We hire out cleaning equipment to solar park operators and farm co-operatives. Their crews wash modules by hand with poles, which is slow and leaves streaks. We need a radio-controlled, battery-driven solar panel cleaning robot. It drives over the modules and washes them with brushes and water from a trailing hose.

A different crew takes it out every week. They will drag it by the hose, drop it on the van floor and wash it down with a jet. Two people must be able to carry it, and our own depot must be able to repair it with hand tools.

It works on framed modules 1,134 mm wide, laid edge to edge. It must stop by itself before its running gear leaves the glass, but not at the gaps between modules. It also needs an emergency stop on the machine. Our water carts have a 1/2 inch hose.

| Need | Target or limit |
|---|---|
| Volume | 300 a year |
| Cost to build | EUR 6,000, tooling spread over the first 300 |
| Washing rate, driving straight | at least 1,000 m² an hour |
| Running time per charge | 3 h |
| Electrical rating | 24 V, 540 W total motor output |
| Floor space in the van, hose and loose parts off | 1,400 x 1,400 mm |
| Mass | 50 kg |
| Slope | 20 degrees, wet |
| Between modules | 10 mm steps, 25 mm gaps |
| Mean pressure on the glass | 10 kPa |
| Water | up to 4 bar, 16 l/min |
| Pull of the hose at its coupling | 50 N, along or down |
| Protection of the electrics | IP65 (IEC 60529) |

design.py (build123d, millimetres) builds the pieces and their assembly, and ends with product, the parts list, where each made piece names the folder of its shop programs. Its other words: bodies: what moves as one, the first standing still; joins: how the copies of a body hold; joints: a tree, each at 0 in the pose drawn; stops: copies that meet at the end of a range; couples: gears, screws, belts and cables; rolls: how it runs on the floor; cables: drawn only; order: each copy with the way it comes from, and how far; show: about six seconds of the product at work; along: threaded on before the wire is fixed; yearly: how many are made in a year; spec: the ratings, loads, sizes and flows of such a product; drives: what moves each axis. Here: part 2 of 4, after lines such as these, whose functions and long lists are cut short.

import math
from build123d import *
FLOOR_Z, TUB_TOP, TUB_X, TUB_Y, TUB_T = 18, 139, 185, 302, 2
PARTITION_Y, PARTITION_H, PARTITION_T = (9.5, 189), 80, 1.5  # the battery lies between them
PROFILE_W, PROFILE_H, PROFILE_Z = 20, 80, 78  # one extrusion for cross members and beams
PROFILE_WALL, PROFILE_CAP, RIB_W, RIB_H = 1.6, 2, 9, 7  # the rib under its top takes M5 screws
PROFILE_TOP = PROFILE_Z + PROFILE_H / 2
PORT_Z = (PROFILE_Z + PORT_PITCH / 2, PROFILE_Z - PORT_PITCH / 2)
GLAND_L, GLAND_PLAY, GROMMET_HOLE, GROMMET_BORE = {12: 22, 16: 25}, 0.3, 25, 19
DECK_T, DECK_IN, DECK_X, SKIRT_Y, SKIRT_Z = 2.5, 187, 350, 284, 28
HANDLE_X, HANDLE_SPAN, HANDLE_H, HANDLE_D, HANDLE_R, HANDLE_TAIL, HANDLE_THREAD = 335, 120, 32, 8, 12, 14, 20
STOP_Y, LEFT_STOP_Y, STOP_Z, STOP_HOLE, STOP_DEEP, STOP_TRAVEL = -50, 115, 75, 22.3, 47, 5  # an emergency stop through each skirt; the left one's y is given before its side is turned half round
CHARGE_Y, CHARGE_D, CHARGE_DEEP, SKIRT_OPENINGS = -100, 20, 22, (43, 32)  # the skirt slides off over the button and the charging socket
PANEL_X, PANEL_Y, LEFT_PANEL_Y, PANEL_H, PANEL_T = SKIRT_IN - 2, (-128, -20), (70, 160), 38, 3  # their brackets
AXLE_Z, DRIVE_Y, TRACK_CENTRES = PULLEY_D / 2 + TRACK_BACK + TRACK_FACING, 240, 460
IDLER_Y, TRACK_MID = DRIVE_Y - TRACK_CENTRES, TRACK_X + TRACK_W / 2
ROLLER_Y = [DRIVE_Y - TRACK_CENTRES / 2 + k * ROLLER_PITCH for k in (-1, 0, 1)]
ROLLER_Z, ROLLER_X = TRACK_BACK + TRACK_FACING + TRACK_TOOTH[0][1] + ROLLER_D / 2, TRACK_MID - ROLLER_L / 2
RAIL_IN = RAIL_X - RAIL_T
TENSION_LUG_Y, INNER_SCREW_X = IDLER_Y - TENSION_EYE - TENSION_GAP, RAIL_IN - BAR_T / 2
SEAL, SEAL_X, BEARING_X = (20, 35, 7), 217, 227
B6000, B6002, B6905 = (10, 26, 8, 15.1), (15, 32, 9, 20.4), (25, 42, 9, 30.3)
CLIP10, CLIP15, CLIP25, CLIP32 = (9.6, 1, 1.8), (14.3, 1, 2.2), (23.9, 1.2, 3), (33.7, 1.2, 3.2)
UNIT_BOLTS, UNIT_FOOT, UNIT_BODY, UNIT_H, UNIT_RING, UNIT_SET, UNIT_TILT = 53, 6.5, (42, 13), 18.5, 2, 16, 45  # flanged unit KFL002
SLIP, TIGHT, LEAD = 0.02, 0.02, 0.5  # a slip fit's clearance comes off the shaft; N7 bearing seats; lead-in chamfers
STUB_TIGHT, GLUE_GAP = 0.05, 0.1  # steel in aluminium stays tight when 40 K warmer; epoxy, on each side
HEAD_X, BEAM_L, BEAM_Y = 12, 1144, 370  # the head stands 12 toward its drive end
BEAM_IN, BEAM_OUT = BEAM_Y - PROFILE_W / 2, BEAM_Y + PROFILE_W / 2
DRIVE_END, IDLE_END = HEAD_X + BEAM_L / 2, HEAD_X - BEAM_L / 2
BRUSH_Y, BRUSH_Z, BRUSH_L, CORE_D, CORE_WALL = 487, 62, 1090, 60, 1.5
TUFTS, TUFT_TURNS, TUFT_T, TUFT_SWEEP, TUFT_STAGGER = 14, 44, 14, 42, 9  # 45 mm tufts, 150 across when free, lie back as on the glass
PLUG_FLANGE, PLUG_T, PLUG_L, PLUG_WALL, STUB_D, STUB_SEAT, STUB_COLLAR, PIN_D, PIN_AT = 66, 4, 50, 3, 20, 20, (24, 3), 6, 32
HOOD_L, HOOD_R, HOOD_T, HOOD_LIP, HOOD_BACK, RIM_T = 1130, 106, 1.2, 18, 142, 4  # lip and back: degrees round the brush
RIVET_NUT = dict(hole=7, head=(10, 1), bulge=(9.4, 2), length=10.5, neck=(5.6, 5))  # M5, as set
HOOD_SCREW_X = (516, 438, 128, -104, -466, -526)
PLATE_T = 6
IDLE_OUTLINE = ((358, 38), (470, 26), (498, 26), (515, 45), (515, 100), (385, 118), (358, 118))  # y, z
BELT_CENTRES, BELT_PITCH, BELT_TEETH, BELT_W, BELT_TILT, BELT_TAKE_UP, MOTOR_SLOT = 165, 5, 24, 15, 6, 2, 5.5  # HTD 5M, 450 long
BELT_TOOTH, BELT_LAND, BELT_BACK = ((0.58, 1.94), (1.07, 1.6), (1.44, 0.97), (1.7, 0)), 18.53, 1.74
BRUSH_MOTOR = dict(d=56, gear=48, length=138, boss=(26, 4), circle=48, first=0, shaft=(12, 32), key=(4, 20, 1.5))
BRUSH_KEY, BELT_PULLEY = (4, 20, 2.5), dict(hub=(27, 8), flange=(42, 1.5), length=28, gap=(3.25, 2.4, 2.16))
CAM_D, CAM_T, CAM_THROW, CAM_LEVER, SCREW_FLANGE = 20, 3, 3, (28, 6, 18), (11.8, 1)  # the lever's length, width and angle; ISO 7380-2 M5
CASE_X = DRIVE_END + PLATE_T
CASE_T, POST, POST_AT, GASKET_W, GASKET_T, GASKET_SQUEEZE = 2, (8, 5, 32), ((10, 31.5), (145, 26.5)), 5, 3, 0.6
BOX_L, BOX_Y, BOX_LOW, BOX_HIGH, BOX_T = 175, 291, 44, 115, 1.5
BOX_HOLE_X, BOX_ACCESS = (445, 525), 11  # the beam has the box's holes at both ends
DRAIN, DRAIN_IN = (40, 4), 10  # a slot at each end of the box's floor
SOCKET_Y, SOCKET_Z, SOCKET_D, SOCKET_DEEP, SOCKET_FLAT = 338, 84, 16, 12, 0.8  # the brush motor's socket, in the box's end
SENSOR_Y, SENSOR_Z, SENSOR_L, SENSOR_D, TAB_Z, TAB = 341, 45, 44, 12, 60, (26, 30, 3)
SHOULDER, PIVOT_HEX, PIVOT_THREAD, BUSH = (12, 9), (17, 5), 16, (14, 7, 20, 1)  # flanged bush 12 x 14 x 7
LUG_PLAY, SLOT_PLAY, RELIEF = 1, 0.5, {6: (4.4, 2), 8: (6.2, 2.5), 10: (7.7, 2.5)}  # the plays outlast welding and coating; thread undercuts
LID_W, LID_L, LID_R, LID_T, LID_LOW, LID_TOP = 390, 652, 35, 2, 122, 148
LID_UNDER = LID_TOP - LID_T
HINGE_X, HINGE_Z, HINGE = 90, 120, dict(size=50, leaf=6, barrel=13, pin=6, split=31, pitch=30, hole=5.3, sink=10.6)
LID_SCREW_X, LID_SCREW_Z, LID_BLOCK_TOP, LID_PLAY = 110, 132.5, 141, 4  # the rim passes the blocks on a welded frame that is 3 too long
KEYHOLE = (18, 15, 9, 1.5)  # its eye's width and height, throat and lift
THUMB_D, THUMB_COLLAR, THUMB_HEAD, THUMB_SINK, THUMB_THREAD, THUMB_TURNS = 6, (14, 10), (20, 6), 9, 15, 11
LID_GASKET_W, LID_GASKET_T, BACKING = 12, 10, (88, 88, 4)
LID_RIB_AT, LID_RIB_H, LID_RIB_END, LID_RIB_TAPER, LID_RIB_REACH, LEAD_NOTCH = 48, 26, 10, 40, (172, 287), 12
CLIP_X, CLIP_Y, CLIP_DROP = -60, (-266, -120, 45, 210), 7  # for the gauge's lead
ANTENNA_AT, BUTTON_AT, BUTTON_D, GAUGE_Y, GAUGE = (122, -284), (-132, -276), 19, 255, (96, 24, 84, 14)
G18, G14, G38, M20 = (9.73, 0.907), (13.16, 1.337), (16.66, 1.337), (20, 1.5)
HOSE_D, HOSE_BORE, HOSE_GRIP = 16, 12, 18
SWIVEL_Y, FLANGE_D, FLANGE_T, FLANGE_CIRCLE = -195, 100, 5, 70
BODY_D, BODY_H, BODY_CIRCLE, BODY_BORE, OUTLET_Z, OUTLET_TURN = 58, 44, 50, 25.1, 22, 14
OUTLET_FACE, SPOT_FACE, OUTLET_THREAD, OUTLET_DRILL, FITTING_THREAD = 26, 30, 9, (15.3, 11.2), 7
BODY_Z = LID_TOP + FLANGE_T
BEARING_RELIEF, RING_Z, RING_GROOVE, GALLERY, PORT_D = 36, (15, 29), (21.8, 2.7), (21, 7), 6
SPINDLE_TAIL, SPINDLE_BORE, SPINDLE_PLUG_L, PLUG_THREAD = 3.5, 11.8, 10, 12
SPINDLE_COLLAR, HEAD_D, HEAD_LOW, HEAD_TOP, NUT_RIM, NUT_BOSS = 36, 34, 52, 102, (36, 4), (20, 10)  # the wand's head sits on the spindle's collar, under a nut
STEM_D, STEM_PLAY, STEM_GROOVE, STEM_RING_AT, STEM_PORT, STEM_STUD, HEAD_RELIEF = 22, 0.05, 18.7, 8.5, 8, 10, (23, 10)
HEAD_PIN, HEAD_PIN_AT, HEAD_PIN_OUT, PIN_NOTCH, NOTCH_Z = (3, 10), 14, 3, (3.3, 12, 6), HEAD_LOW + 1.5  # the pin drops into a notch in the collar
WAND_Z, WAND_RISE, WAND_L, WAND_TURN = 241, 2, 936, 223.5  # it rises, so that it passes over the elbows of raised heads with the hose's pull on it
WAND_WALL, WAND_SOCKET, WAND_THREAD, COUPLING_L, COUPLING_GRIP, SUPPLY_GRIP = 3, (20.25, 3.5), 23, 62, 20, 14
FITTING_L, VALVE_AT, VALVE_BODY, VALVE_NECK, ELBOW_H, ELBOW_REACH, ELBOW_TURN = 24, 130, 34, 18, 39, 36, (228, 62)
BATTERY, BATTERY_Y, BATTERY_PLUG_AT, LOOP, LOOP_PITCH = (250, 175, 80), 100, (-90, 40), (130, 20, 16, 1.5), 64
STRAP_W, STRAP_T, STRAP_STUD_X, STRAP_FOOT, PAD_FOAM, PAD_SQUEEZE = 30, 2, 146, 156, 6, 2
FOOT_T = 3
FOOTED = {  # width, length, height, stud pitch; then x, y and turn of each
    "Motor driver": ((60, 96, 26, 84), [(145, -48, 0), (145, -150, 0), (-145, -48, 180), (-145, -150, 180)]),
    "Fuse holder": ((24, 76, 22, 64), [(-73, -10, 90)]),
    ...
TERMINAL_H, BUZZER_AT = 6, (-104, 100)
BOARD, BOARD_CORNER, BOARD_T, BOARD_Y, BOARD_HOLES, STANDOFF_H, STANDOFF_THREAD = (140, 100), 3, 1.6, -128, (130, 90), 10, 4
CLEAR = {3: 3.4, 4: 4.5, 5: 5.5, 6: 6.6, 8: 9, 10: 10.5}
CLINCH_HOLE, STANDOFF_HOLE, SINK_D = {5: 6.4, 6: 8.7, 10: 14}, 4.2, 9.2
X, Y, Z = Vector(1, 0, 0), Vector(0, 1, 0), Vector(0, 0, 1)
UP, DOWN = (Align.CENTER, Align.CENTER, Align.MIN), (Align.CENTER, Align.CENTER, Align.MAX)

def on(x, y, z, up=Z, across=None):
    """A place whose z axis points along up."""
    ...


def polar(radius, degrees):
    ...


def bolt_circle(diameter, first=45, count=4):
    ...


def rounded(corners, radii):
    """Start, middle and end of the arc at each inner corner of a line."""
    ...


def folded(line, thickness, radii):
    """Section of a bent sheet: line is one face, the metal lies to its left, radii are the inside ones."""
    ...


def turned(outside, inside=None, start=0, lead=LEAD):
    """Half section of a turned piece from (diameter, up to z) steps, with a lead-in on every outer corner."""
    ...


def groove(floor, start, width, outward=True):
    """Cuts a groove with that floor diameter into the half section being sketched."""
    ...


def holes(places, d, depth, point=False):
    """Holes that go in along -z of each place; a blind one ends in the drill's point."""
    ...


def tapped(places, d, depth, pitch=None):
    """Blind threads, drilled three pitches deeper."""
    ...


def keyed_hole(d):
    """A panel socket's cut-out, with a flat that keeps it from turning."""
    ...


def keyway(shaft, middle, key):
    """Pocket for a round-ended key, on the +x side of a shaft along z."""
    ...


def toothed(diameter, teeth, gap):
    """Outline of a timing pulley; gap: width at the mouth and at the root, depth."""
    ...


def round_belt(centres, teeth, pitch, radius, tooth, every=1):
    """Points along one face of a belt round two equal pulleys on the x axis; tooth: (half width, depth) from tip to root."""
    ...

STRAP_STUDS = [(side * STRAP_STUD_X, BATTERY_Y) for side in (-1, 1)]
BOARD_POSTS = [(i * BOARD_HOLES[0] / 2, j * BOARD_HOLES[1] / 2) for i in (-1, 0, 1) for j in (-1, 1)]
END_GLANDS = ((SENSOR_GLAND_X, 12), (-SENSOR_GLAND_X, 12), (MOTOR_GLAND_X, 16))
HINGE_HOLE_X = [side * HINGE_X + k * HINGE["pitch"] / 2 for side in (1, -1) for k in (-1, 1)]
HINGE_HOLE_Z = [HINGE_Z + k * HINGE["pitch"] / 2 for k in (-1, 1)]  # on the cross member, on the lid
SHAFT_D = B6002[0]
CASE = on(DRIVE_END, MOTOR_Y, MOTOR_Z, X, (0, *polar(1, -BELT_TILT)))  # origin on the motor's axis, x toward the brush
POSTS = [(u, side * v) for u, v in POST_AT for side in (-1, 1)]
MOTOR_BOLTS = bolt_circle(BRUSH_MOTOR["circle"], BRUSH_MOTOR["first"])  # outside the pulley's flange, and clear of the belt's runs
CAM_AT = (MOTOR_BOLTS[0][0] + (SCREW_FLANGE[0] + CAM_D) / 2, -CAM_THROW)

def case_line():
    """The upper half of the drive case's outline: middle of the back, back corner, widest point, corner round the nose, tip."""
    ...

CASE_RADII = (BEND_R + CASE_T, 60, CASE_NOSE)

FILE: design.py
def case_outline():
    line = [Vector(*p) for p in case_line()]
    with BuildSketch() as outline:
        with BuildLine():
            last = line[0]
            for start, middle, end in rounded(line, CASE_RADII):
                Line(last, start)
                ThreePointArc(start, middle, end)
                last = end
            mirror(about=Plane.XZ)
        make_face()
    return outline.sketch


def make_drive_plate():
    """The motor slides in its slots, pushed by the cam, to tighten the belt."""
    ports = [(CASE.inverse() * Pos(CASE_X, BEAM_Y, z)).position for z in PORT_Z]
    with BuildPart() as plate:
        with BuildSketch():
            add(case_outline())
            SlotCenterToCenter(2 * BELT_TAKE_UP, BRUSH_MOTOR["boss"][0] + 0.3, mode=Mode.SUBTRACT)
            with Locations((BELT_CENTRES, 0)):
                Circle(SHAFT_D / 2 + 1, mode=Mode.SUBTRACT)
            with Locations(*MOTOR_BOLTS):
                SlotCenterToCenter(2 * BELT_TAKE_UP, MOTOR_SLOT, mode=Mode.SUBTRACT)
        extrude(amount=PLATE_T)
        holes([on(*p) for p in ports], 8.5, PLATE_T)
        holes([on(BELT_CENTRES + side * UNIT_BOLTS / 2, 0, PLATE_T) for side in (-1, 1)], 6, PLATE_T)
        holes([on(u, v, PLATE_T) for u, v in POSTS], 4, PLATE_T)
        holes([on(*CAM_AT, PLATE_T)], 5, PLATE_T)
    return plate.part


def make_belt_cam():
    """Turned about its screw by the lever, it pushes the nearest motor bolt along its slot."""
    length, width, angle = CAM_LEVER
    with BuildPart() as cam:
        with BuildSketch():
            with Locations((0, CAM_THROW)):
                Circle(CAM_D / 2)
            with Locations(polar(length / 2, angle)):
                SlotOverall(length, width, rotation=angle)
            Circle(CLEAR[5] / 2, mode=Mode.SUBTRACT)
        extrude(amount=CAM_T)
    return cam.part


def make_idle_plate():
    with BuildPart() as plate:
        with BuildSketch() as outline:
            Polygon(*[(y - BRUSH_Y, z - BRUSH_Z) for y, z in IDLE_OUTLINE], align=None)
            fillet(outline.vertices(), 5)
            Circle(SHAFT_D / 2 + 1, mode=Mode.SUBTRACT)
        extrude(amount=PLATE_T)
        holes([on(BEAM_Y - BRUSH_Y, z - BRUSH_Z, PLATE_T) for z in PORT_Z], 8.5, PLATE_T)
        holes([on(0, side * UNIT_BOLTS / 2, PLATE_T) for side in (-1, 1)], 6, PLATE_T)
    return plate.part


def make_case_face():
    with BuildPart() as face:
        extrude(case_outline(), amount=CASE_T, dir=Z)
        holes([on(u, v, CASE_T) for u, v in POSTS], CLEAR[4], CASE_T)
    return face.part


CASE_RIM_W = POST[2] - GASKET_T + GASKET_SQUEEZE


def make_case_rim():
    """Half of the wall round the belt."""
    with BuildPart() as rim:
        extrude(folded([(u, -v) for u, v in case_line()], CASE_T, [r - CASE_T for r in CASE_RADII]), amount=CASE_RIM_W / 2, both=True)
    return rim.part


def make_case_post():
    with BuildPart() as post:
        with BuildSketch():
            Circle(POST[0] / 2)
            Circle(POST[1] / 2, mode=Mode.SUBTRACT)
        extrude(amount=POST[2])
    return post.part


def make_case_gasket():
    with BuildPart() as gasket:
        with BuildSketch():
            add(case_outline())
            add(offset(case_outline(), amount=-GASKET_W + 0.5, mode=Mode.PRIVATE), mode=Mode.SUBTRACT)
        extrude(amount=GASKET_T, dir=Z)
    return gasket.part


def make_motor_box():
    """Top, back and bottom of the box, which only guards the sealed motor and drains at either end; the origin lies at the beam's face, at the drive plate."""
    back, half = BOX_Y - BEAM_IN, (BOX_HIGH - BOX_LOW) / 2
    with BuildPart() as box:
        extrude(Plane.YZ * folded([(0, half), (back, half), (back, -half), (0, -half)], BOX_T, [BOX_T] * 2), amount=BOX_L, dir=-X)
        with BuildSketch(Plane.XY.offset(-half)):
            with Locations((-DRAIN_IN, back / 2), (DRAIN_IN - BOX_L, back / 2)):
                SlotOverall(*DRAIN, rotation=90)
        extrude(amount=BOX_T, mode=Mode.SUBTRACT)
    return box.part


BOX_Z = (BOX_HIGH + BOX_LOW) / 2


def make_motor_box_wall():
    """The box's end, and its wall against the beam."""
    with BuildPart() as wall:
        extrude(folded([(0, 0), (-BOX_L, 0), (-BOX_L, BOX_Y - BEAM_IN + BOX_T)], BOX_T, [BOX_T]), amount=(BOX_HIGH - BOX_LOW) / 2 - BOX_T, both=True)
        fillet(wall.edges().filter_by(Axis.X).group_by(Axis.Y)[0], BOX_T)
        holes([on(HEAD_X + x - DRIVE_END, 0, PROFILE_Z - BOX_Z, Y) for x in BOX_HOLE_X], CLINCH_HOLE[5], BOX_T)
        extrude(on(-BOX_L, SOCKET_Y - BEAM_IN, SOCKET_Z - BOX_Z, -X, -Z) * keyed_hole(SOCKET_D), amount=BOX_T, dir=X, mode=Mode.SUBTRACT)
    return wall.part


def make_brush():
    """Nylon tufts, root to root along one helix on an aluminium core: each turn sweeps every line of the lane seven times or more."""
    tip, root, step, count = BRUSH_Z - 0.01, CORE_D / 2, 360 / TUFTS, TUFTS * TUFT_TURNS
    with BuildPart() as tuft:
        with BuildSketch():
            Polygon(polar(root - 0.5, -1.2 * step), polar(tip, -TUFT_SWEEP), polar(tip, 0.5 * step - TUFT_SWEEP), polar(root - 0.5, 0), align=None)
        extrude(amount=TUFT_T / 2, both=True)
    with BuildPart() as brush:
        Cylinder(root, BRUSH_L)
        rise = (BRUSH_L - TUFT_T - 6) / (count - 1)
        with Locations(*[Location((0, 0, (k - (count - 1) / 2) * rise), (0, 0, k * (360 + TUFT_STAGGER) / TUFTS)) for k in range(count)]):
            add(tuft.part)
        Cylinder(root - CORE_WALL, BRUSH_L, mode=Mode.SUBTRACT)
        holes([on(BRUSH_Z, 0, side * (BRUSH_L / 2 - PIN_AT + PLUG_T), X) for side in (-1, 1)], CLEAR[PIN_D], 2 * BRUSH_Z)
    return brush.part


PLUG_END = BRUSH_L / 2 + PLUG_T  # from the head's middle


def make_core_plug():
    """Bonded into the core over its long skirt, which takes the belt's moment, and pinned through the core's wider holes while the epoxy is wet.
    Its flange stops on the core's end, and throws water off before the bearing."""
    seat = CORE_D - 2 * CORE_WALL - 2 * GLUE_GAP
    with BuildPart() as plug:
        with BuildSketch(Plane.XZ):
            Polygon(*turned([(seat, -PLUG_T), (PLUG_FLANGE, 0)], [(seat - 2 * PLUG_WALL, -STUB_SEAT), (STUB_D, 0)], start=-PLUG_T - PLUG_L), align=None)
        revolve(axis=Axis.Z)
        holes([on(CORE_D / 2, 0, -PIN_AT, X)], PIN_D, CORE_D)
    return plug.part


BELT_PULLEY_X = CASE_X + 1
BRUSH_KEY_Z = BELT_PULLEY_X + BELT_PULLEY["length"] / 2 - HEAD_X - PLUG_END


def stub(steps):
    """Pressed into its plug from inside, up to its collar, at any turn."""
    collar, thick = STUB_COLLAR
    with BuildPart() as shaft:
        with BuildSketch(Plane.XZ):
            Polygon(*turned([(collar, -STUB_SEAT), (STUB_D + STUB_TIGHT, 1)] + [(d - SLIP, z) for d, z in steps], start=-STUB_SEAT - thick), align=None)
        revolve(axis=Axis.Z)
    return shaft.part


def make_drive_stub():
    """A straight knurl on its seat carries the torque."""
    plate, end = BEAM_L / 2 - PLUG_END, BRUSH_MOTOR["shaft"][0]
    with BuildPart() as shaft:
        add(stub([(SHAFT_D, plate + PLATE_T + 1), (end, plate + PLATE_T + BELT_PULLEY["length"] + 2)]))
        extrude(keyway(end, BRUSH_KEY_Z, BRUSH_KEY), amount=end, dir=X, mode=Mode.SUBTRACT)
    return shaft.part


def make_idle_stub():
    plate = BEAM_L / 2 + PLATE_T - PLUG_END
    return stub([(SHAFT_D, plate + UNIT_H + 1.5)])


# ---------------------------------------------------------------- Lid, swivel and wand

FLANGE_BOLTS = bolt_circle(FLANGE_CIRCLE, 45 + OUTLET_TURN)
ANTENNA_HOLE = 6.5


def make_lid_top():
    with BuildPart() as top:
        with BuildSketch():
            RectangleRounded(LID_W, LID_L, LID_R)
            with Locations(*[(x, y + SWIVEL_Y) for x, y in FLANGE_BOLTS]):
                Circle(CLEAR[6] / 2, mode=Mode.SUBTRACT)
            with Locations(ANTENNA_AT):
                Circle(ANTENNA_HOLE / 2, mode=Mode.SUBTRACT)
            with Locations(BUTTON_AT):
                Circle(BUTTON_D / 2 + 0.15, mode=Mode.SUBTRACT)
            with Locations((0, GAUGE_Y)):
                SlotOverall(GAUGE[2] + 0.4, GAUGE[3] + 0.4, mode=Mode.SUBTRACT)
        extrude(amount=LID_T)
    return top.part


def lid_wall():
    x, y = LID_W / 2, LID_L / 2
    with BuildPart() as wall:
        extrude(folded([(x, 0), (x, y), (-x, y), (-x, 0)], LID_T, [LID_R - LID_T] * 2), amount=LID_UNDER - LID_LOW, dir=Z)
    return wall.part


def make_lid_rim():
    """The rear half of the lid's wall. Its keyholes drop over the thumb screws' shanks, and their cones draw it down on the gasket."""
    width, height, throat, lift = KEYHOLE
    with BuildPart() as rim:
        add(lid_wall())
        with BuildSketch(Plane((0, LID_L / 2, LID_SCREW_Z + lift - LID_LOW), x_dir=-X, z_dir=Y)):
            with GridLocations(2 * LID_SCREW_X, 0, 2, 1):
                SlotOverall(width, height)
                Rectangle(throat, height, align=(Align.CENTER, Align.MAX))
        extrude(amount=-LID_T, mode=Mode.SUBTRACT)
    return rim.part


def make_front_lid_rim():
    with BuildPart() as rim:
        add(lid_wall())
        holes([on(x, LID_L / 2, HINGE_HOLE_Z[1] - LID_LOW, Y) for x in HINGE_HOLE_X], CLINCH_HOLE[5], LID_T)
    return rim.part


def lid_rib(reach, laps, lap_side, notches):
    """Hangs from y = 0; halved into the ribs that cross it, from the lid's side (1) or the free edge (-1), and notched for the gauge's lead."""
    half = [(reach, 0), (reach, -LID_RIB_END), (reach - LID_RIB_TAPER, -LID_RIB_H)]
    with BuildPart() as rib:
        with BuildSketch():
            Polygon(*half[::-1], *[(-u, v) for u, v in half], align=None)
            with Locations(*[(u, (lap_side - 1) * LID_RIB_H / 2) for u in laps]):
                Rectangle(LID_T + 0.2, LID_RIB_H + 0.2, mode=Mode.SUBTRACT)
            with Locations(*[(u, 0) for u in notches]):
                SlotOverall(2 * LEAD_NOTCH, LEAD_NOTCH, rotation=90, mode=Mode.SUBTRACT)
        extrude(amount=LID_T / 2, both=True)
    return rib.part


def make_lid_rib():
    """Two of them, with the cross ribs, frame the swivel and lead the wand's moment to the lid's edges."""
    return lid_rib(LID_RIB_REACH[1], [SWIVEL_Y + side * LID_RIB_AT for side in (-1, 1)], 1, [GAUGE_Y])


def make_lid_cross_rib():
    return lid_rib(LID_RIB_REACH[0], [side * LID_RIB_AT for side in (-1, 1)], -1, [CLIP_X])


THUMB_FOOT = (THUMB_D - THUMB_SINK) / 2  # where its cone begins


def make_thumb_screw():
    """Knurled, with a 90 degree cone before a long collar, which holds the rim wherever that stands; the origin lies on the lid block's face.
    Backed out, it frees the lid and stays in its block."""
    (collar, top), (head, high), (neck, width) = THUMB_COLLAR, THUMB_HEAD, RELIEF[THUMB_D]
    with BuildPart() as screw:
        with BuildSketch(Plane.XZ):
            Polygon(*turned([(THUMB_D, top), (head, top + high)], start=THUMB_FOOT - THUMB_THREAD), align=None)
            Polygon((0, THUMB_FOOT), (THUMB_D / 2, THUMB_FOOT), (collar / 2, (collar - THUMB_SINK) / 2), (collar / 2, top), (0, top), align=None)
            with Locations((neck / 2, THUMB_FOOT)):
                Rectangle(2, width, align=(Align.MIN, Align.MAX), mode=Mode.SUBTRACT)
        revolve(axis=Axis.Z)
    return screw.part


def make_lid_gasket():
    """The tub's edge presses 3 mm into it."""
    with BuildPart() as gasket:
        with BuildSketch():
            RectangleRounded(2 * TUB_X - TUB_T + LID_GASKET_W, 2 * TUB_Y - TUB_T + LID_GASKET_W, 9)
            RectangleRounded(2 * TUB_X - TUB_T - LID_GASKET_W, 2 * TUB_Y - TUB_T - LID_GASKET_W, 3, mode=Mode.SUBTRACT)
        extrude(amount=LID_GASKET_T)
    return gasket.part


def make_backing_plate():
    """Bonded under the lid between the ribs; bonded seals and dome nuts shut its bolt holes."""
    with BuildPart() as plate:
        with BuildSketch():
            RectangleRounded(*BACKING[:2], 10)
            with Locations(*FLANGE_BOLTS):
                Circle(CLEAR[6] / 2, mode=Mode.SUBTRACT)
        extrude(amount=BACKING[2])
    return plate.part


def make_swivel_flange():
    """It holds the lower bearing's outer ring in; the spindle's end and circlip lie in its bore."""
    with BuildPart() as flange:
        with BuildSketch():
            Circle(FLANGE_D / 2)
            Circle(BEARING_RELIEF / 2, mode=Mode.SUBTRACT)
            with Locations(*bolt_circle(FLANGE_CIRCLE)):
                Circle(CLEAR[6] / 2, mode=Mode.SUBTRACT)
        extrude(amount=FLANGE_T)
        with Locations(*[on(x, y, 0, -Z) for x, y in bolt_circle(BODY_CIRCLE)]):
            CounterSinkHole(CLEAR[4] / 2, SINK_D / 2, FLANGE_T, 90)
    return flange.part


TOP_BEARING = BODY_H - B6905[2]


def make_swivel_body():
    """Two bearing seats, the seal bore between them, and two G3/8 outlets with spot faces for the fittings' O-rings."""
    low, relief, seat = B6905[2], BEARING_RELIEF, B6905[1] - TIGHT
    outlets = [on(0, side * OUTLET_FACE, OUTLET_Z, Y * side) for side in (-1, 1)]
    with BuildPart() as body:
        with BuildSketch(Plane.XZ):
            Polygon(*turned([(BODY_D, BODY_H)], [(seat, low), (relief, low + 1), (BODY_BORE, TOP_BEARING - 1), (relief, TOP_BEARING), (seat, BODY_H)]), align=None)
            with Locations((BODY_BORE / 2, OUTLET_Z)):  # the lower O-ring passes the ports without touching them
                Trapezoid(GALLERY[1] + 3.3, 0.6, 20, rotation=-90, align=(Align.CENTER, Align.MIN), mode=Mode.SUBTRACT)
        revolve(axis=Axis.Z)
        with Locations(*outlets):
            Cylinder(SPOT_FACE / 2, BODY_D / 2, align=UP, mode=Mode.SUBTRACT)
        holes(outlets, *OUTLET_DRILL, point=True)  # the drill's point opens into the relief
        holes(outlets, G38[0], OUTLET_THREAD)
        tapped([on(x, y, 0, -Z) for x, y in bolt_circle(BODY_CIRCLE)], 4, 9)
    return body.part


INLET_Z, HEAD_H = WAND_Z - BODY_Z, HEAD_TOP - HEAD_LOW
STEM_TOP, STUD_TOP, STEM_RING_Z = HEAD_TOP - 0.5, HEAD_TOP + NUT_BOSS[1], (INLET_Z - STEM_RING_AT, INLET_Z + STEM_RING_AT)
WAND_ROOT = on(0, 0, INLET_Z - HEAD_LOW, (math.cos(math.radians(WAND_RISE)), 0, math.sin(math.radians(WAND_RISE))))  # on the head's axis


def make_swivel_spindle():
    """Water enters its stem and leaves by a ring gallery, each between two O-rings, so that pressure gives no thrust on the nut or the bearings."""
    steps = [(B6905[0] - SLIP, BODY_H), (B6905[3], BODY_H + 1.5), (SPINDLE_COLLAR, HEAD_LOW), (STEM_D - STEM_PLAY, STEM_TOP), (STEM_STUD, STUD_TOP)]
    rings = [(RING_GROOVE[0], z) for z in RING_Z] + [(STEM_GROOVE, z) for z in STEM_RING_Z]
    with BuildPart() as spindle:
        with BuildSketch(Plane.XZ):
            Polygon(*turned(steps, start=-SPINDLE_TAIL), align=None)
            groove(CLIP25[0], -CLIP25[1] - 0.1, CLIP25[1] + 0.1)
            groove(GALLERY[0], OUTLET_Z - GALLERY[1] / 2, GALLERY[1])
            groove(RELIEF[STEM_STUD][0], STEM_TOP, RELIEF[STEM_STUD][1])
            for floor, z in rings:
                groove(floor, z - RING_GROOVE[1] / 2, RING_GROOVE[1])
        revolve(axis=Axis.Z)
        holes([on(0, 0, -SPINDLE_TAIL, -Z)], SPINDLE_BORE, SPINDLE_TAIL + INLET_Z + STEM_PORT / 2, point=True)
        holes([on(0, 0, -SPINDLE_TAIL, -Z)], G14[0], PLUG_THREAD)  # G1/4
        holes([on(STEM_D / 2, 0, INLET_Z, X)], STEM_PORT, STEM_D / 2)
        holes([on(0, B6905[0] / 2, OUTLET_Z, Y)], PORT_D, B6905[0])
        extrude(keyway(SPINDLE_COLLAR, NOTCH_Z, PIN_NOTCH), amount=SPINDLE_COLLAR, dir=X, mode=Mode.SUBTRACT)
    return spindle.part


def head_sleeve(bore):
    """Ramps of 20 degrees lead the O-rings into its bore, and past the relief that the port opens into."""
    (wide, width), port = HEAD_RELIEF, WAND_ROOT.position.Z
    ramp = (wide - bore) / 2 / math.tan(math.radians(20))
    lands = [point for low, high in ((0, port - width / 2), (port + width / 2, HEAD_H)) for point in ((wide / 2, low), (bore / 2, low + ramp), (bore / 2, high - ramp), (wide / 2, high))]
    with BuildPart() as sleeve:
        with BuildSketch(Plane.XZ):
            Polygon(*turned([(HEAD_D, HEAD_H)]), align=None)
            Polygon((0, 0), *lands, (0, HEAD_H), align=None, mode=Mode.SUBTRACT)
        revolve(axis=Axis.Z)
    return sleeve.part


def make_wand_head():
    """Slips over the spindle's stem, so that the wand comes off; the pin in its foot turns the spindle and keeps the ports in line."""
    socket = WAND_ROOT * Pos(0, 0, HEAD_D / 2 + 1)
    with BuildPart() as head:
        add(head_sleeve(STEM_D))
        holes([socket], WAND_SOCKET[0], WAND_SOCKET[1] + 1)
        holes([socket], STEM_PORT, HEAD_D / 2)
        holes([on(HEAD_PIN_AT, 0, 0, -Z)], HEAD_PIN[0], HEAD_PIN[1] - HEAD_PIN_OUT, point=True)
    return head.part


def make_wand_nut():
    """Knurled; it clamps the wand's head on the spindle's collar."""
    with BuildPart() as cap:
        with BuildSketch(Plane.XZ):
            Polygon(*turned([NUT_RIM, NUT_BOSS], [(STEM_STUD, NUT_BOSS[1])]), align=None)
        revolve(axis=Axis.Z)
    return cap.part


def make_wand():
    """Its plain end is welded into the head's socket; only the far end is threaded. Overloaded, it bends before the swivel's races dent, and is changed by hand."""
    with BuildPart() as wand:
        with BuildSketch(Plane.XZ):
            Polygon(*turned([(M20[0], WAND_L)], [(M20[0] - 2 * WAND_WALL, WAND_L)], lead=0.3), align=None)
        revolve(axis=Axis.Z)
    return wand.part


# ---------------------------------------------------------------- Inside the tub

STRAP_H = BATTERY[2] + PAD_FOAM - PAD_SQUEEZE


def make_battery_strap():
    x = BATTERY[0] / 2 + 1.5
    with BuildPart() as strap:
        extrude(Plane.XZ * folded([(-STRAP_FOOT, 0), (-x, 0), (-x, STRAP_H), (x, STRAP_H), (x, 0), (STRAP_FOOT, 0)], STRAP_T, [STRAP_T] * 4), amount=STRAP_W / 2, both=True)
        fillet(strap.edges().filter_by(Axis.Z).filter_by(lambda e: abs(e.center().X) > STRAP_STUD_X), 5)
        holes([on(x, 0, STRAP_T) for x, _ in STRAP_STUDS], CLEAR[6], STRAP_T)
    return strap.part


def make_battery_pad():
    with BuildPart() as pad:
        Box(BATTERY[0] - 30, STRAP_W, PAD_FOAM, align=UP)
    return pad.part


def make_controller():
    with BuildPart() as board:
        with BuildSketch():
            RectangleRounded(*BOARD, BOARD_CORNER)
            with Locations(*BOARD_POSTS):
                Circle(1.6, mode=Mode.SUBTRACT)
        extrude(amount=BOARD_T)
    return board.part


# ---------------------------------------------------------------- Bought units


def gearmotor(size):
    """Planetary gearbox and motor; the mounting face lies on z = 0."""
    with BuildPart() as motor:
        with BuildSketch(Plane.XZ):
            Polygon(*turned([(size["d"] - 3, -size["gear"]), (size["d"], 0), (size["boss"][0] - SLIP, size["boss"][1])], start=-size["length"], lead=0.6), align=None)
            for z in (-12, 8 - size["gear"]):
                groove(size["d"] - 1, z, 0.6)
            groove(size["d"] - 4, 34 - size["length"], 0.6)
        revolve(axis=Axis.Z)
        holes([on(x, y, 0) for x, y in bolt_circle(size["circle"], size["first"])], 5, 11)
        holes([on(0, 0, size["boss"][1])], size["shaft"][0] + 0.2, size["boss"][1] + 10)
    return motor.part


def gearmotor_shaft(size):
    (d, length), (width, key, proud) = size["shaft"], size["key"]
    with BuildPart() as shaft:
        with BuildSketch(Plane.XZ):
            Polygon(*turned([(d - SLIP, length)], start=-10), align=None)
        revolve(axis=Axis.Z)
        extrude(keyway(d, length - key / 2 - 1, (width - SLIP, key, 2)), amount=2 + proud, dir=X)
    return shaft.part


def ring(bore, outside, height, lead=0.0):
    with BuildPart() as part:
        with BuildSketch(Plane.XZ):
            if lead:
                Polygon(*turned([(outside, height)], [(bore, height)], lead=lead), align=None)
            else:
                with Locations((bore / 2, 0)):
                    Rectangle((outside - bore) / 2, height, align=Align.MIN)
        revolve(axis=Axis.Z)
    return part.part


def inner_ring(size):
    return ring(size[0], size[3], size[2])


def outer_ring(size):
    return ring(size[3] + 0.2, size[1], size[2])

def circlip(size, in_bore=False):
    floor, thick, wide = size
    way = -1 if in_bore else 1
    with BuildPart() as clip:
        with BuildSketch():
            Circle(max(floor / 2, floor / 2 + way * wide))
            Circle(min(floor / 2, floor / 2 + way * wide), mode=Mode.SUBTRACT)
            with Locations(*[(side * 1.6 * wide, -math.sqrt((floor / 2 + way * 0.85 * wide) ** 2 - (1.6 * wide) ** 2)) for side in (-1, 1)]):
                Circle(0.8 * wide)
                Circle(0.35 * wide, mode=Mode.SUBTRACT)
            Rectangle(1.4 * wide, floor, align=(Align.CENTER, Align.MAX), mode=Mode.SUBTRACT)
        extrude(amount=thick)
    return clip.part


def o_ring(bore, cord):
    with BuildPart() as part:
        Torus((bore + cord) / 2, cord / 2)
    return part.part


def make_shaft_seal():
    r, out, w = SEAL[0] / 2, SEAL[1] / 2, SEAL[2]
    with BuildPart() as seal:
        with BuildSketch(Plane.XZ):
            Polygon((r + 1.5, 0), (out - 0.5, 0), (out, 0.7), (out, w - 0.7), (out - 0.5, w), (out - 2, w), (out - 2, 2), (r + 2.4, 2), (r + 2.4, w - 0.4), (r + 1.6, w - 0.4), (r, 5), (r + 1.4, 2), align=None)
        revolve(axis=Axis.Z)
    return seal.part


def parallel_key(size):
    with BuildPart() as key:
        with BuildSketch():
            SlotOverall(size[1], size[0])
        extrude(amount=size[0])
    return key.part


def make_bearing_unit():
    with BuildPart() as housing:
        with BuildSketch():
            with BuildLine():
                CenterArc((0, 0), UNIT_BODY[0] / 2, 0, 360)
                for side in (-1, 1):
                    CenterArc((side * UNIT_BOLTS / 2, 0), 7, 0, 360)
            make_hull()
        extrude(amount=UNIT_FOOT)
        Cylinder(UNIT_BODY[0] / 2 - 2, UNIT_BODY[1], align=UP)
        fillet(housing.edges().group_by(Axis.Z)[-1], 2)
        holes([on(0, 0, UNIT_BODY[1])], 22.2, UNIT_BODY[1])
        holes([on(side * UNIT_BOLTS / 2, 0, UNIT_FOOT) for side in (-1, 1)], 7, UNIT_FOOT)
    return housing.part


def make_bearing_unit_ring():
    with BuildPart() as inner:
        with BuildSketch(Plane.XZ):
            Polygon(*turned([(22, UNIT_BODY[1] + 0.3), (24, UNIT_H)], [(SHAFT_D, UNIT_H)], start=UNIT_RING, lead=0.3), align=None)
        revolve(axis=Axis.Z)
        holes([on(0, 12, UNIT_SET, Y)], 4, 8)
    return inner.part


def make_belt_pulley():
    (hub, hub_l), (flange, flange_t), length = BELT_PULLEY["hub"], BELT_PULLEY["flange"], BELT_PULLEY["length"]
    with BuildPart() as pulley:
        Cylinder(hub / 2, hub_l, align=UP)
        with Locations((0, 0, hub_l), (0, 0, length - flange_t)):
            Cylinder(flange / 2, flange_t, align=UP)
        extrude(Plane.XY.offset(hub_l + flange_t) * toothed(2 * BELT_LAND, BELT_TEETH, BELT_PULLEY["gap"]), amount=length - hub_l - 2 * flange_t)
        holes([on(0, 0, length)], BRUSH_MOTOR["shaft"][0], length)
        Box(BRUSH_MOTOR["shaft"][0] / 2 + 1.8, BRUSH_KEY[0], length, align=(Align.MIN, Align.CENTER, Align.MIN), mode=Mode.SUBTRACT)
        holes([on(0, hub / 2, hub_l / 2, Y)], 5, hub / 2)
    return pulley.part


def make_brush_belt():
    with BuildPart() as belt:
        with BuildSketch():
            SlotCenterToCenter(BELT_CENTRES, 2 * (BELT_LAND + BELT_BACK))
            Polygon(*round_belt(BELT_CENTRES, BELT_TEETH, BELT_PITCH, BELT_LAND, BELT_TOOTH), align=None, mode=Mode.SUBTRACT)
        extrude(amount=BELT_W / 2, both=True)
    return belt.part


def lathe_part(outside, inside=None, start=0, hexagon=None, lead=0.4):
    """A bought turned part; hexagon: across flats, from z, to z."""
    with BuildPart() as part:
        with BuildSketch(Plane.XZ):
            Polygon(*turned(outside, inside, start, lead), align=None)
        revolve(axis=Axis.Z)
        if hexagon:
            with BuildSketch(Plane.XY.offset(hexagon[1])):
                Circle(hexagon[0])
                RegularPolygon(hexagon[0] / 2, 6, major_radius=False, mode=Mode.SUBTRACT)
            extrude(amount=hexagon[2] - hexagon[1], mode=Mode.SUBTRACT)
    return part.part


def make_pivot_bush():
    return lathe_part([(BUSH[0], 0), (BUSH[2], BUSH[3])], [(SHOULDER[0] + 0.05, BUSH[3])], BUSH[3] - BUSH[1], lead=0.25)


def make_grommet():
    return lathe_part([(GROMMET_HOLE + 3, -PARTITION_T - 0.1), (GROMMET_HOLE, 0), (GROMMET_HOLE + 6, 2)], [(GROMMET_BORE, 2)], -PARTITION_T - 1.6)


def hinge_leaf(side, low, high, with_pin):
    """Open flat, with its back on z = 0 and its barrel from low to high along y."""
    size, thick, barrel, inner = HINGE["size"], HINGE["leaf"], HINGE["barrel"], HINGE["barrel"] / 2 + 0.3
    with BuildPart() as leaf:
        with Locations((side * (size / 2 + inner) / 2, 0)):
            Box(size / 2 - inner, size, thick, align=UP)
        fillet(leaf.edges().filter_by(Axis.Z).sort_by(lambda edge: side * edge.center().X)[-2:], 3)
        with Locations((side * inner / 2, (low + high) / 2)):
            Box(inner, high - low, thick, align=UP)
        with Locations(on(0, (low + high) / 2, barrel / 2, Y)):
            Cylinder(barrel / 2, high - low)
        with Locations(on(0, 0, barrel / 2, Y)):
            if with_pin:
                Cylinder(HINGE["pin"] / 2, size - 1)
            else:
                Cylinder(HINGE["pin"] / 2 + SLIP, size, mode=Mode.SUBTRACT)
        with Locations(*[(side * HINGE["pitch"] / 2, k * HINGE["pitch"] / 2, thick) for k in (-1, 1)]):
            CounterSinkHole(HINGE["hole"] / 2, HINGE["sink"] / 2, thick, 90)
    return leaf.part


def make_hinge_frame_leaf():
    return hinge_leaf(-1, -HINGE["size"] / 2, HINGE["split"] - HINGE["size"] / 2, True)


def make_hinge_lid_leaf():
    return hinge_leaf(1, HINGE["split"] - HINGE["size"] / 2 + 0.2, HINGE["size"] / 2, False)


def make_nozzle():
    with BuildPart() as nozzle:
        add(lathe_part([(G18[0], 0), (16, 8), (11, 15)], [(5, 11), (1.6, 15)], -5, (14, 0, 8)))
        with BuildSketch(Plane.YZ):  # the slit that spreads the fan
            Polygon((0, 12.5), (1.5, 15.1), (-1.5, 15.1), align=None)
        extrude(amount=6, both=True, mode=Mode.SUBTRACT)
    return nozzle.part


def make_elbow():
    with BuildPart() as elbow:
        add(lathe_part([(G38[0], 0), (25, 7), (21, 12), (25, 19), (22, ELBOW_H)], start=-10, hexagon=(22, 0, 7)))
        with Locations((0, 0, ELBOW_H)):
            Sphere(11.5)
        with Locations(on(0, 0, ELBOW_H, X)):
            add(lathe_part([(22, 14), (25, ELBOW_REACH - 4), (19, ELBOW_REACH - 2.5), (23, ELBOW_REACH)]))
        holes([on(0, 0, ELBOW_H + 5)], 10, ELBOW_H + 15)
        holes([on(ELBOW_REACH, 0, ELBOW_H, X)], 10, ELBOW_REACH)
        holes([on(ELBOW_REACH, 0, ELBOW_H, X)], HOSE_D, HOSE_GRIP)
    return elbow.part


COLLAR_L = 4


def make_hose_fitting():
    top = FITTING_L - COLLAR_L
    return lathe_part([(G38[0], 0), (27, 8), (23, top)], [(10, FITTING_L - HOSE_GRIP), (HOSE_D, top)], -FITTING_THREAD, (24, 0, 8))


def make_collar():
    return ring(HOSE_D, 23, COLLAR_L, 0.6)


LINK_FROM, LINK_TO = OUTLET_FACE + FITTING_L - HOSE_GRIP, VALVE_AT - VALVE_BODY / 2 - FITTING_L + HOSE_GRIP


def make_link_hose():
    return ring(HOSE_BORE, HOSE_D, LINK_TO - LINK_FROM)


def make_valve_body():
    with BuildPart() as body:
        with Locations(on(0, 0, 0, X)):
            Cylinder(11.5, VALVE_BODY)
        Cylinder(7, VALVE_NECK, align=UP)
        Sphere(8.5, mode=Mode.SUBTRACT)
        holes([on(VALVE_BODY / 2, 0, 0, X)], 10, VALVE_BODY)
        holes([on(side * VALVE_BODY / 2, 0, 0, X * side) for side in (-1, 1)], G38[0], FITTING_THREAD + 1)
        holes([on(0, 0, VALVE_NECK)], 6.1, VALVE_NECK)
    return body.part


def make_valve_ball():
    """Ball, stem and lever."""
    with BuildPart() as ball:
        Sphere(8.45)
        Cylinder(3, VALVE_NECK + 5, align=UP)
        holes([on(10, 0, 0, X)], 10, 20)
        extrude(Plane.XZ * folded([(-7, VALVE_NECK + 1), (5, VALVE_NECK + 1), (8, VALVE_NECK + 8), (19, VALVE_NECK + 8)], 2, [2, 2]), amount=5, both=True)
    return ball.part


def make_valve_grip():
    with BuildPart() as grip:
        with Locations((12, 0, VALVE_NECK + 9)):
            Box(9, 13, 5, align=(Align.MIN, Align.CENTER, Align.CENTER))
        fillet(grip.edges(), 1)
        with Locations((12, 0, VALVE_NECK + 9)):
            Box(7, 10 - 2 * TIGHT, 2, align=(Align.MIN, Align.CENTER, Align.CENTER), mode=Mode.SUBTRACT)
    return grip.part


def make_hose_coupling():
    steps = [(30, 10), (26, 14), (29, 28), (27, 31), (29, 38), (24, 42), (30, 56), (25, COUPLING_L)]
    return lathe_part(steps, [(M20[0], COUPLING_GRIP), (12, COUPLING_L - SUPPLY_GRIP), (17, COUPLING_L)], hexagon=(27, 0, 10), lead=0.8)


def taper_plug(size, length, key):
    return socketed(lathe_part([(size[0], 0)], start=-length), key, 0, length / 2)


def footed(name, terminals):
    """A unit on a base with two stud holes; terminals: x, y, width, length of each block on top."""
    width, length, height, studs = FOOTED[name][0]
    with BuildPart() as unit:
        with BuildSketch():
            RectangleRounded(width, length, 3)
            with GridLocations(0, studs, 1, 2):
                Circle(CLEAR[4] / 2, mode=Mode.SUBTRACT)
        extrude(amount=FOOT_T)
        with BuildSketch():
            RectangleRounded(width - 1, studs - 15, 2)
        extrude(amount=height)
        for x, y, w, l in terminals:
            with Locations((x, y, height)):
                Box(w, l, TERMINAL_H, align=UP)
    return unit.part


DRIVER_POWER, DRIVER_MOTOR, DRIVER_BUS = (-16, 18), (18, 0), (-18, -20)
FUSE_POSTS, CONTACTOR_POSTS, CONTACTOR_COIL = 15, 10, (-12, 0)
DRIVE_WAYS, SUPPLY_WAYS, BAR_X, SUPPLY_BAR_X = (23, 14, 5, -4, -13, -22), (13, 0, -13), 23, 12  # the first way of each block is its feed


def make_motor_driver():
    return footed("Motor driver", [(*DRIVER_POWER, 12, 20), (*DRIVER_MOTOR, 12, 56), (*DRIVER_BUS, 7, 14)])


def make_fuse_holder():
    return footed("Fuse holder", [(0, side * FUSE_POSTS, 16, 12) for side in (-1, 1)])


def make_contactor():
    return footed("Contactor", [(4, side * CONTACTOR_POSTS, 12, 10) for side in (-1, 1)] + [(*CONTACTOR_COIL, 6, 10)])


def fuse_block(name, ways, bar):
    """Blade fuses stand between the minus bar and the row of fused terminals."""
    terminals = [(-bar, y, 9, 7) for y in ways] + [(0, y, 11, 4) for y in ways[1:]]
    return footed(name, terminals + [(bar, (ways[0] + ways[-1]) / 2, 9, ways[0] - ways[-1] + 7)])


def make_drive_fuses():
    return fuse_block("Drive fuses", DRIVE_WAYS, BAR_X)


def make_supply_fuses():
    return fuse_block("Supply fuses", SUPPLY_WAYS, SUPPLY_BAR_X)


XT90, POLE_X = (21, 10, 10), 5


def make_battery():
    """With two webbing loops to lift it by."""
    span, width, high, thick = LOOP
    with BuildPart() as pack:
        Box(*BATTERY, align=UP)
        fillet(pack.edges(), 5)
        with Locations((BATTERY_PLUG_AT[0], BATTERY_PLUG_AT[1] - BATTERY_Y, BATTERY[2])):
            Box(*XT90, align=DOWN, mode=Mode.SUBTRACT)
        loop = folded([(span / 2, -thick), (span / 2 - high, high), (high - span / 2, high), (-span / 2, -thick)], thick, [high / 2] * 2)
        for side in (-1, 1):
            extrude(Plane((0, side * LOOP_PITCH / 2, BATTERY[2]), x_dir=X, z_dir=-Y) * loop, amount=width / 2, both=True)
    return pack.part


def make_battery_plug():
    with BuildPart() as plug:
        Box(XT90[0] + 2 * TIGHT, *XT90[1:], align=DOWN)
        Box(XT90[0] + 3, XT90[1] + 3, 12, align=UP)
        fillet(plug.edges().group_by(Axis.Z)[-1], 2)
        holes([on(side * POLE_X, 0, 12) for side in (-1, 1)], 5.4, 12 + XT90[2])
    return plug.part


PLUG_AXIS, PLUG_REACH, SENSOR_PLUG_AXIS, SENSOR_PLUG_REACH, SENSOR_SPIGOT = 27, 26, 14, 24, 8


def flatted(part, d, low, high):
    """A panel socket with the flat on its barrel."""
    with BuildPart() as socket:
        add(part)
        with Locations((d / 2 - SOCKET_FLAT, 0, low)):
            Box(d, d, high - low, align=(Align.MIN, Align.CENTER, Align.MIN), mode=Mode.SUBTRACT)
    return socket.part


def make_head_socket():
    """Potted on the motor's lead and fitted from inside, so that it comes away with the motor."""
    return flatted(lathe_part([(14, -BOX_T - 3), (24, -BOX_T), (SOCKET_D, 7), (12, 16)], start=-SOCKET_DEEP), SOCKET_D, -BOX_T, 7)


def angled_plug(sleeve, spigot, axis, reach, body):
    """sleeve: diameter, from and to; spigot: diameter and top of what it goes on."""
    with BuildPart() as plug:
        add(lathe_part([(sleeve[0], sleeve[2]), (body, axis + body / 2)], [(spigot[0], spigot[1] + 0.5), (0, axis + body / 2)], sleeve[1]))
        with Locations(on(0, 0, axis, X)):
            add(lathe_part([(body - 0.4, reach - 8), (body - 3, reach)]))
    return plug.part


def make_head_plug():
    return angled_plug((18, 9, 19), (12, 16), PLUG_AXIS, PLUG_REACH, 13)


def make_sensor_plug():
    return angled_plug((15, -SENSOR_SPIGOT, 2), (SENSOR_D, 0), SENSOR_PLUG_AXIS, SENSOR_PLUG_REACH, 11)


def make_edge_sensor():
    return lathe_part([(SENSOR_D, SENSOR_L)])


def make_charge_socket():
    return flatted(lathe_part([(CHARGE_D - 4, -12), (CHARGE_D, 0), (28, 3), (CHARGE_D, 14)], start=-CHARGE_DEEP), CHARGE_D, -12, 0)


def make_charge_cap():
    return lathe_part([(26, 14)], [(CHARGE_D, 11.5), (0, 14)], lead=0.8)


def cable_gland(d, across, body, bore):
    top = GLAND_L[d]
    return lathe_part([(d, 0), (1.155 * across, 3.5), (0.95 * d, 5.5), (body, top - 5), (0.85 * body, top)], [(bore, top)], -8, (across, 0, 3.5))


def make_vent():
    return lathe_part([(12, 0), (19, 4), (16, 8)], start=-8, hexagon=(17, 0, 4))


def make_buzzer():
    return lathe_part([(12, 0), (24, 12)], [(0, 9), (5, 12)], -10, lead=0.8)


def make_power_button():
    return lathe_part([(BUTTON_D, 0), (25, 2), (16, 3)], start=-32, lead=0.8)


def make_charge_gauge():
    with BuildPart() as gauge:
        with BuildSketch():
            SlotOverall(*GAUGE[:2])
        extrude(amount=3)
        fillet(gauge.edges().group_by(Axis.Z)[-1], 1.5)
        with BuildSketch():
            SlotOverall(*GAUGE[2:])
        extrude(amount=-12)
    return gauge.part


ANTENNA_H = 21


def make_antenna_base():
    with BuildPart() as base:
        add(lathe_part([(6.35, 0), (11, 3), (6.35, 7), (9, 15), (6, ANTENNA_H)], start=-9, hexagon=(9.5, 0, 3), lead=0.3))
        with Locations((0, 0, ANTENNA_H)):
            Box(7, 8, 7)
    return base.part


def make_antenna():
    return lathe_part([(7.5, 12), (6.5, 42)], lead=1)


def make_stop_body():
    return lathe_part([(22, 0), (29.5, 11)], [(0, 5), (18.3, 11)], -13)


def make_stop_head():
    with BuildPart() as head:
        add(lathe_part([(18, 20), (40, 39)], start=5 + STOP_TRAVEL, lead=1))
        fillet(head.edges().filter_by(GeomType.CIRCLE).group_by(Axis.Z)[-1], 1)
    return head.part


def make_stop_contacts():
    with BuildPart() as contacts:
        with Locations((0, 0, -13)):
            Box(29.5, 29.5, 6, align=DOWN)
            Box(38, 20, STOP_DEEP - 13, align=DOWN)
    return contacts.part


# ---------------------------------------------------------------- Fasteners


def socketed(part, across, top, depth):
    with BuildPart() as screw:
        add(part)
        with BuildSketch(Plane.XY.offset(top)):
            RegularPolygon(across / 2, 6, major_radius=False)
        extrude(amount=-depth, mode=Mode.SUBTRACT)
    return screw.part


def cap_screw(d, length):
    head, key = {3: (5.5, 2.5), 4: (7, 3), 5: (8.5, 4), 6: (10, 5), 8: (13, 6)}[d]
    return socketed(lathe_part([(d, 0), (head, d)], start=-length), key, d, 0.55 * d)


def button_screw(d, length):
    head, high, key = {4: (7.6, 2.2, 2.5), 5: (9.5, 2.75, 3), 6: (10.5, 3.3, 4), 8: (14, 4.4, 5)}[d]
    with BuildPart() as screw:
        with BuildSketch(Plane.XZ):
            with BuildLine():
                Polyline((0.65 * key, high), (0, high), (0, -length), (d / 2 - 0.5, -length), (d / 2, 0.5 - length), (d / 2, 0), (head / 2, 0), (head / 2, 0.15 * high))
                RadiusArc((head / 2, 0.15 * high), (0.65 * key, high), -0.6 * head)
            make_face()
        revolve(axis=Axis.Z)
    return socketed(screw.part, key, high, 0.6 * high)


def countersunk_screw(d, length):
    with BuildPart() as screw:
        Cylinder(d / 2, length, align=DOWN)
        Cone(d / 2, 1.12 * d, 0.62 * d, align=DOWN)
    return socketed(screw.part, 0.625 * d, 0, 0.45 * d)


def flange_bolt(d, length):
    across, high, flange, thick = {8: (13, 8.1, 18, 2)}[d]
    return lathe_part([(d, 0), (flange, thick), (1.16 * across, high)], start=-length, hexagon=(across, thick, high), lead=0.5)


def hex_bolt(d, length):
    across, high = {6: (10, 4)}[d]
    return lathe_part([(d, 0), (1.16 * across, high)], start=-length, hexagon=(across, 0, high), lead=0.6)


def set_screw(d, length):
    return socketed(lathe_part([(d, 0)], start=-length), d / 2, 0, 0.4 * length)


def nut(d, across, high):
    return lathe_part([(1.16 * across, high)], [(d, high)], hexagon=(across, 0, high), lead=0.12 * d if high > 0.45 * d else 0.5)


def lock_nut(d):
    across, high, total = {4: (7, 3.2, 5), 8: (13, 6.8, 9.2)}[d]
    return lathe_part([(1.16 * across, high), (0.94 * across, total)], [(d, total)], hexagon=(across, 0, high), lead=0.1 * d)


def make_dome_nut():
    with BuildPart() as cap:
        add(lathe_part([(11.6, 4.8), (9.5, 7.25)], hexagon=(10, 0, 4.8)))
        with Locations((0, 0, 7.25)):
            Sphere(4.75)
        holes([on(0, 0, 0, -Z)], 6, 7.2)
    return cap.part


def flanged_screw(length):
    """Button head M5 with a collar."""
    across, thick = SCREW_FLANGE
    with BuildPart() as part:
        Cylinder(across / 2, thick, align=UP)
        with Locations((0, 0, thick)):
            add(button_screw(5, length + thick))
    return part.part


def clinch_nut(d):
    body = {5: (8.7, 2), 6: (11, 4), 10: (17.4, 7.5)}[d]
    return lathe_part([(CLINCH_HOLE[d], 0), body], [(d, body[1])], -0.9, lead=0.05)


def make_rivet_nut():
    """As set: its neck has folded to a collar behind the beam's wall."""
    (bulge, thick), (neck, deep), body = RIVET_NUT["bulge"], RIVET_NUT["neck"], RIVET_NUT["hole"] - 0.1
    steps = [(body, -PROFILE_WALL - thick), (bulge, -PROFILE_WALL), (RIVET_NUT["hole"], 0), RIVET_NUT["head"]]
    return lathe_part(steps, [(5, -deep), (neck, RIVET_NUT["head"][1])], -RIVET_NUT["length"], lead=0.2)


def make_standoff():
    """Blind, so that the tub's floor stays shut; its head, sunk in the sheet, is left off"""
    return lathe_part([(STANDOFF_HOLE, STANDOFF_H)], [(0, STANDOFF_H - STANDOFF_THREAD), (3, STANDOFF_H)], lead=0.05)


def cable_clip(bore):
    with BuildPart() as clip:
        Box(16, 16, 2, align=UP)
        Box(bore + 3, 6, CLIP_DROP, align=UP)
        with Locations(on(0, 0, CLIP_DROP, Y)):
            Cylinder(bore / 2 + 1.5, 6)
            Cylinder(bore / 2, 6, mode=Mode.SUBTRACT)
        with Locations((0, 0, CLIP_DROP)):
            Box(bore / 3, 6, bore, align=UP, mode=Mode.SUBTRACT)
    return clip.part


def stud(d, length):
    with BuildPart() as part:
        Cylinder(d / 2, length, align=UP)
        chamfer(part.edges().group_by(Axis.Z)[-1], 0.12 * d)
    return part.part


def make_strap_nut():
    return lathe_part([(10, 6.5), (20, 11.5)], [(5, 11.5)])


def make_core_pin():
    return lathe_part([(PIN_D, CORE_D / 2)], start=-CORE_D / 2)


def make_head_pin():
    return ring(HEAD_PIN[0] - 1.2, *HEAD_PIN, 0.2)


# ---------------------------------------------------------------- Where each copy stands

HALVES = (Location(), Location((0, 0, 0), (0, 0, 180)))  # right side and rear head; left side and front head


def both(*places):
    return [half * place for half in HALVES for place in places]


def raised(places, height):
    return [place * Pos(0, 0, height) for place in places]


def on_drive(x):
    return on(x, DRIVE_Y, AXLE_Z, X, Z)  # keys point up


def on_idler(x):
    return on(x, IDLER_Y, AXLE_Z, X)


def on_rollers(*xs):
    return [on(x, y, ROLLER_Z, X) for y in ROLLER_Y for x in xs]


def on_sensors(z, up=Z):
    return [on(side * TRACK_MID, SENSOR_Y, z, up, X * -side) for side in SIDES]


def unit_bolts(units, z):
    return [unit * Pos(side * UNIT_BOLTS / 2, 0, z) for unit in units for side in SIDES]


def handle_feet(z, up):
    return [on(HANDLE_X, side * HANDLE_SPAN / 2, z, up, Y) for side in SIDES]


SIDES = (1, -1)
FLIP = Rot(180, 0, 0)
TRACK_UNIT = on(DECK_X, DRIVE_Y, AXLE_Z, X, (0, *polar(1, UNIT_TILT)))
BRUSH_AXIS = CASE * Pos(BELT_CENTRES, 0)
BRUSH_UNITS = [BRUSH_AXIS * FLIP, on(IDLE_END - PLATE_T, BRUSH_Y, BRUSH_Z, -X, Z)]
UNIT_SET_SCREW = on(0, (SHAFT_D - SLIP) / 2 + 4, UNIT_SET, Y)
BRUSH_ENDS = [BRUSH_AXIS * Pos(0, 0, PLUG_END - BEAM_L / 2), BRUSH_AXIS * Pos(0, 0, -PLUG_END - BEAM_L / 2) * FLIP]
MOTOR_SHAFT = CASE * Rot(0, 0, 45)  # its pulley's set screw looks out between two motor bolts
BELT_PULLEYS = raised([MOTOR_SHAFT, BRUSH_AXIS], BELT_PULLEY_X - DRIVE_END)
PULLEY_SET_SCREW = on(0, (BRUSH_MOTOR["shaft"][0] - SLIP) / 2 + 6, BELT_PULLEY["hub"][1] / 2, Y)
CASE_RIM_MID = PLATE_T + POST[2] - CASE_RIM_W / 2
TENSIONER, INNER_TENSIONER = on(DECK_X, IDLER_Y, AXLE_Z, X, Y), on(RAIL_IN, IDLER_Y, AXLE_Z, -X, Y)  # on the skirt, behind the rail
TENSION_SEAT = TENSIONER * Location(Plane((TENSION_LUG_Y - IDLER_Y, 0, 0), x_dir=-Y, z_dir=-X))
SOCKET = on(DRIVE_END - BOX_L, SOCKET_Y, SOCKET_Z, -X, -Z)
HOOD_SEATS = [on(x, BEAM_Y, PROFILE_TOP + HOOD_T) for x in HOOD_SCREW_X]
CASE_SEATS = [CASE * Pos(u, v, PLATE_T + POST[2] + CASE_T) for u, v in POSTS]
MOTOR_SEATS = [CASE * Pos(u, v, PLATE_T) for u, v in MOTOR_BOLTS]
END_HOLES = [on(x, TUB_Y - TUB_T, PROFILE_Z, -Y) for x, _ in END_GLANDS]
GLANDS = both(*END_HOLES[:2]) + [on(TUB_X, STOP_Y, STOP_Z, X), HALVES[1] * on(TUB_X, LEFT_STOP_Y, STOP_Z, X)]  # four edge sensors, two stop buttons
POWER_GLANDS = both(END_HOLES[2]) + [on(TUB_X, CHARGE_Y, STOP_Z, X)]  # two brush motors, charging socket
VENT, BUZZER = on(-TUB_X, -STOP_Y, STOP_Z, -X), on(-TUB_X, *BUZZER_AT, -X)
BEHIND_WALL, BEHIND_PANEL = Pos(0, 0, -TUB_T) * FLIP, Pos(0, 0, -PANEL_T) * FLIP
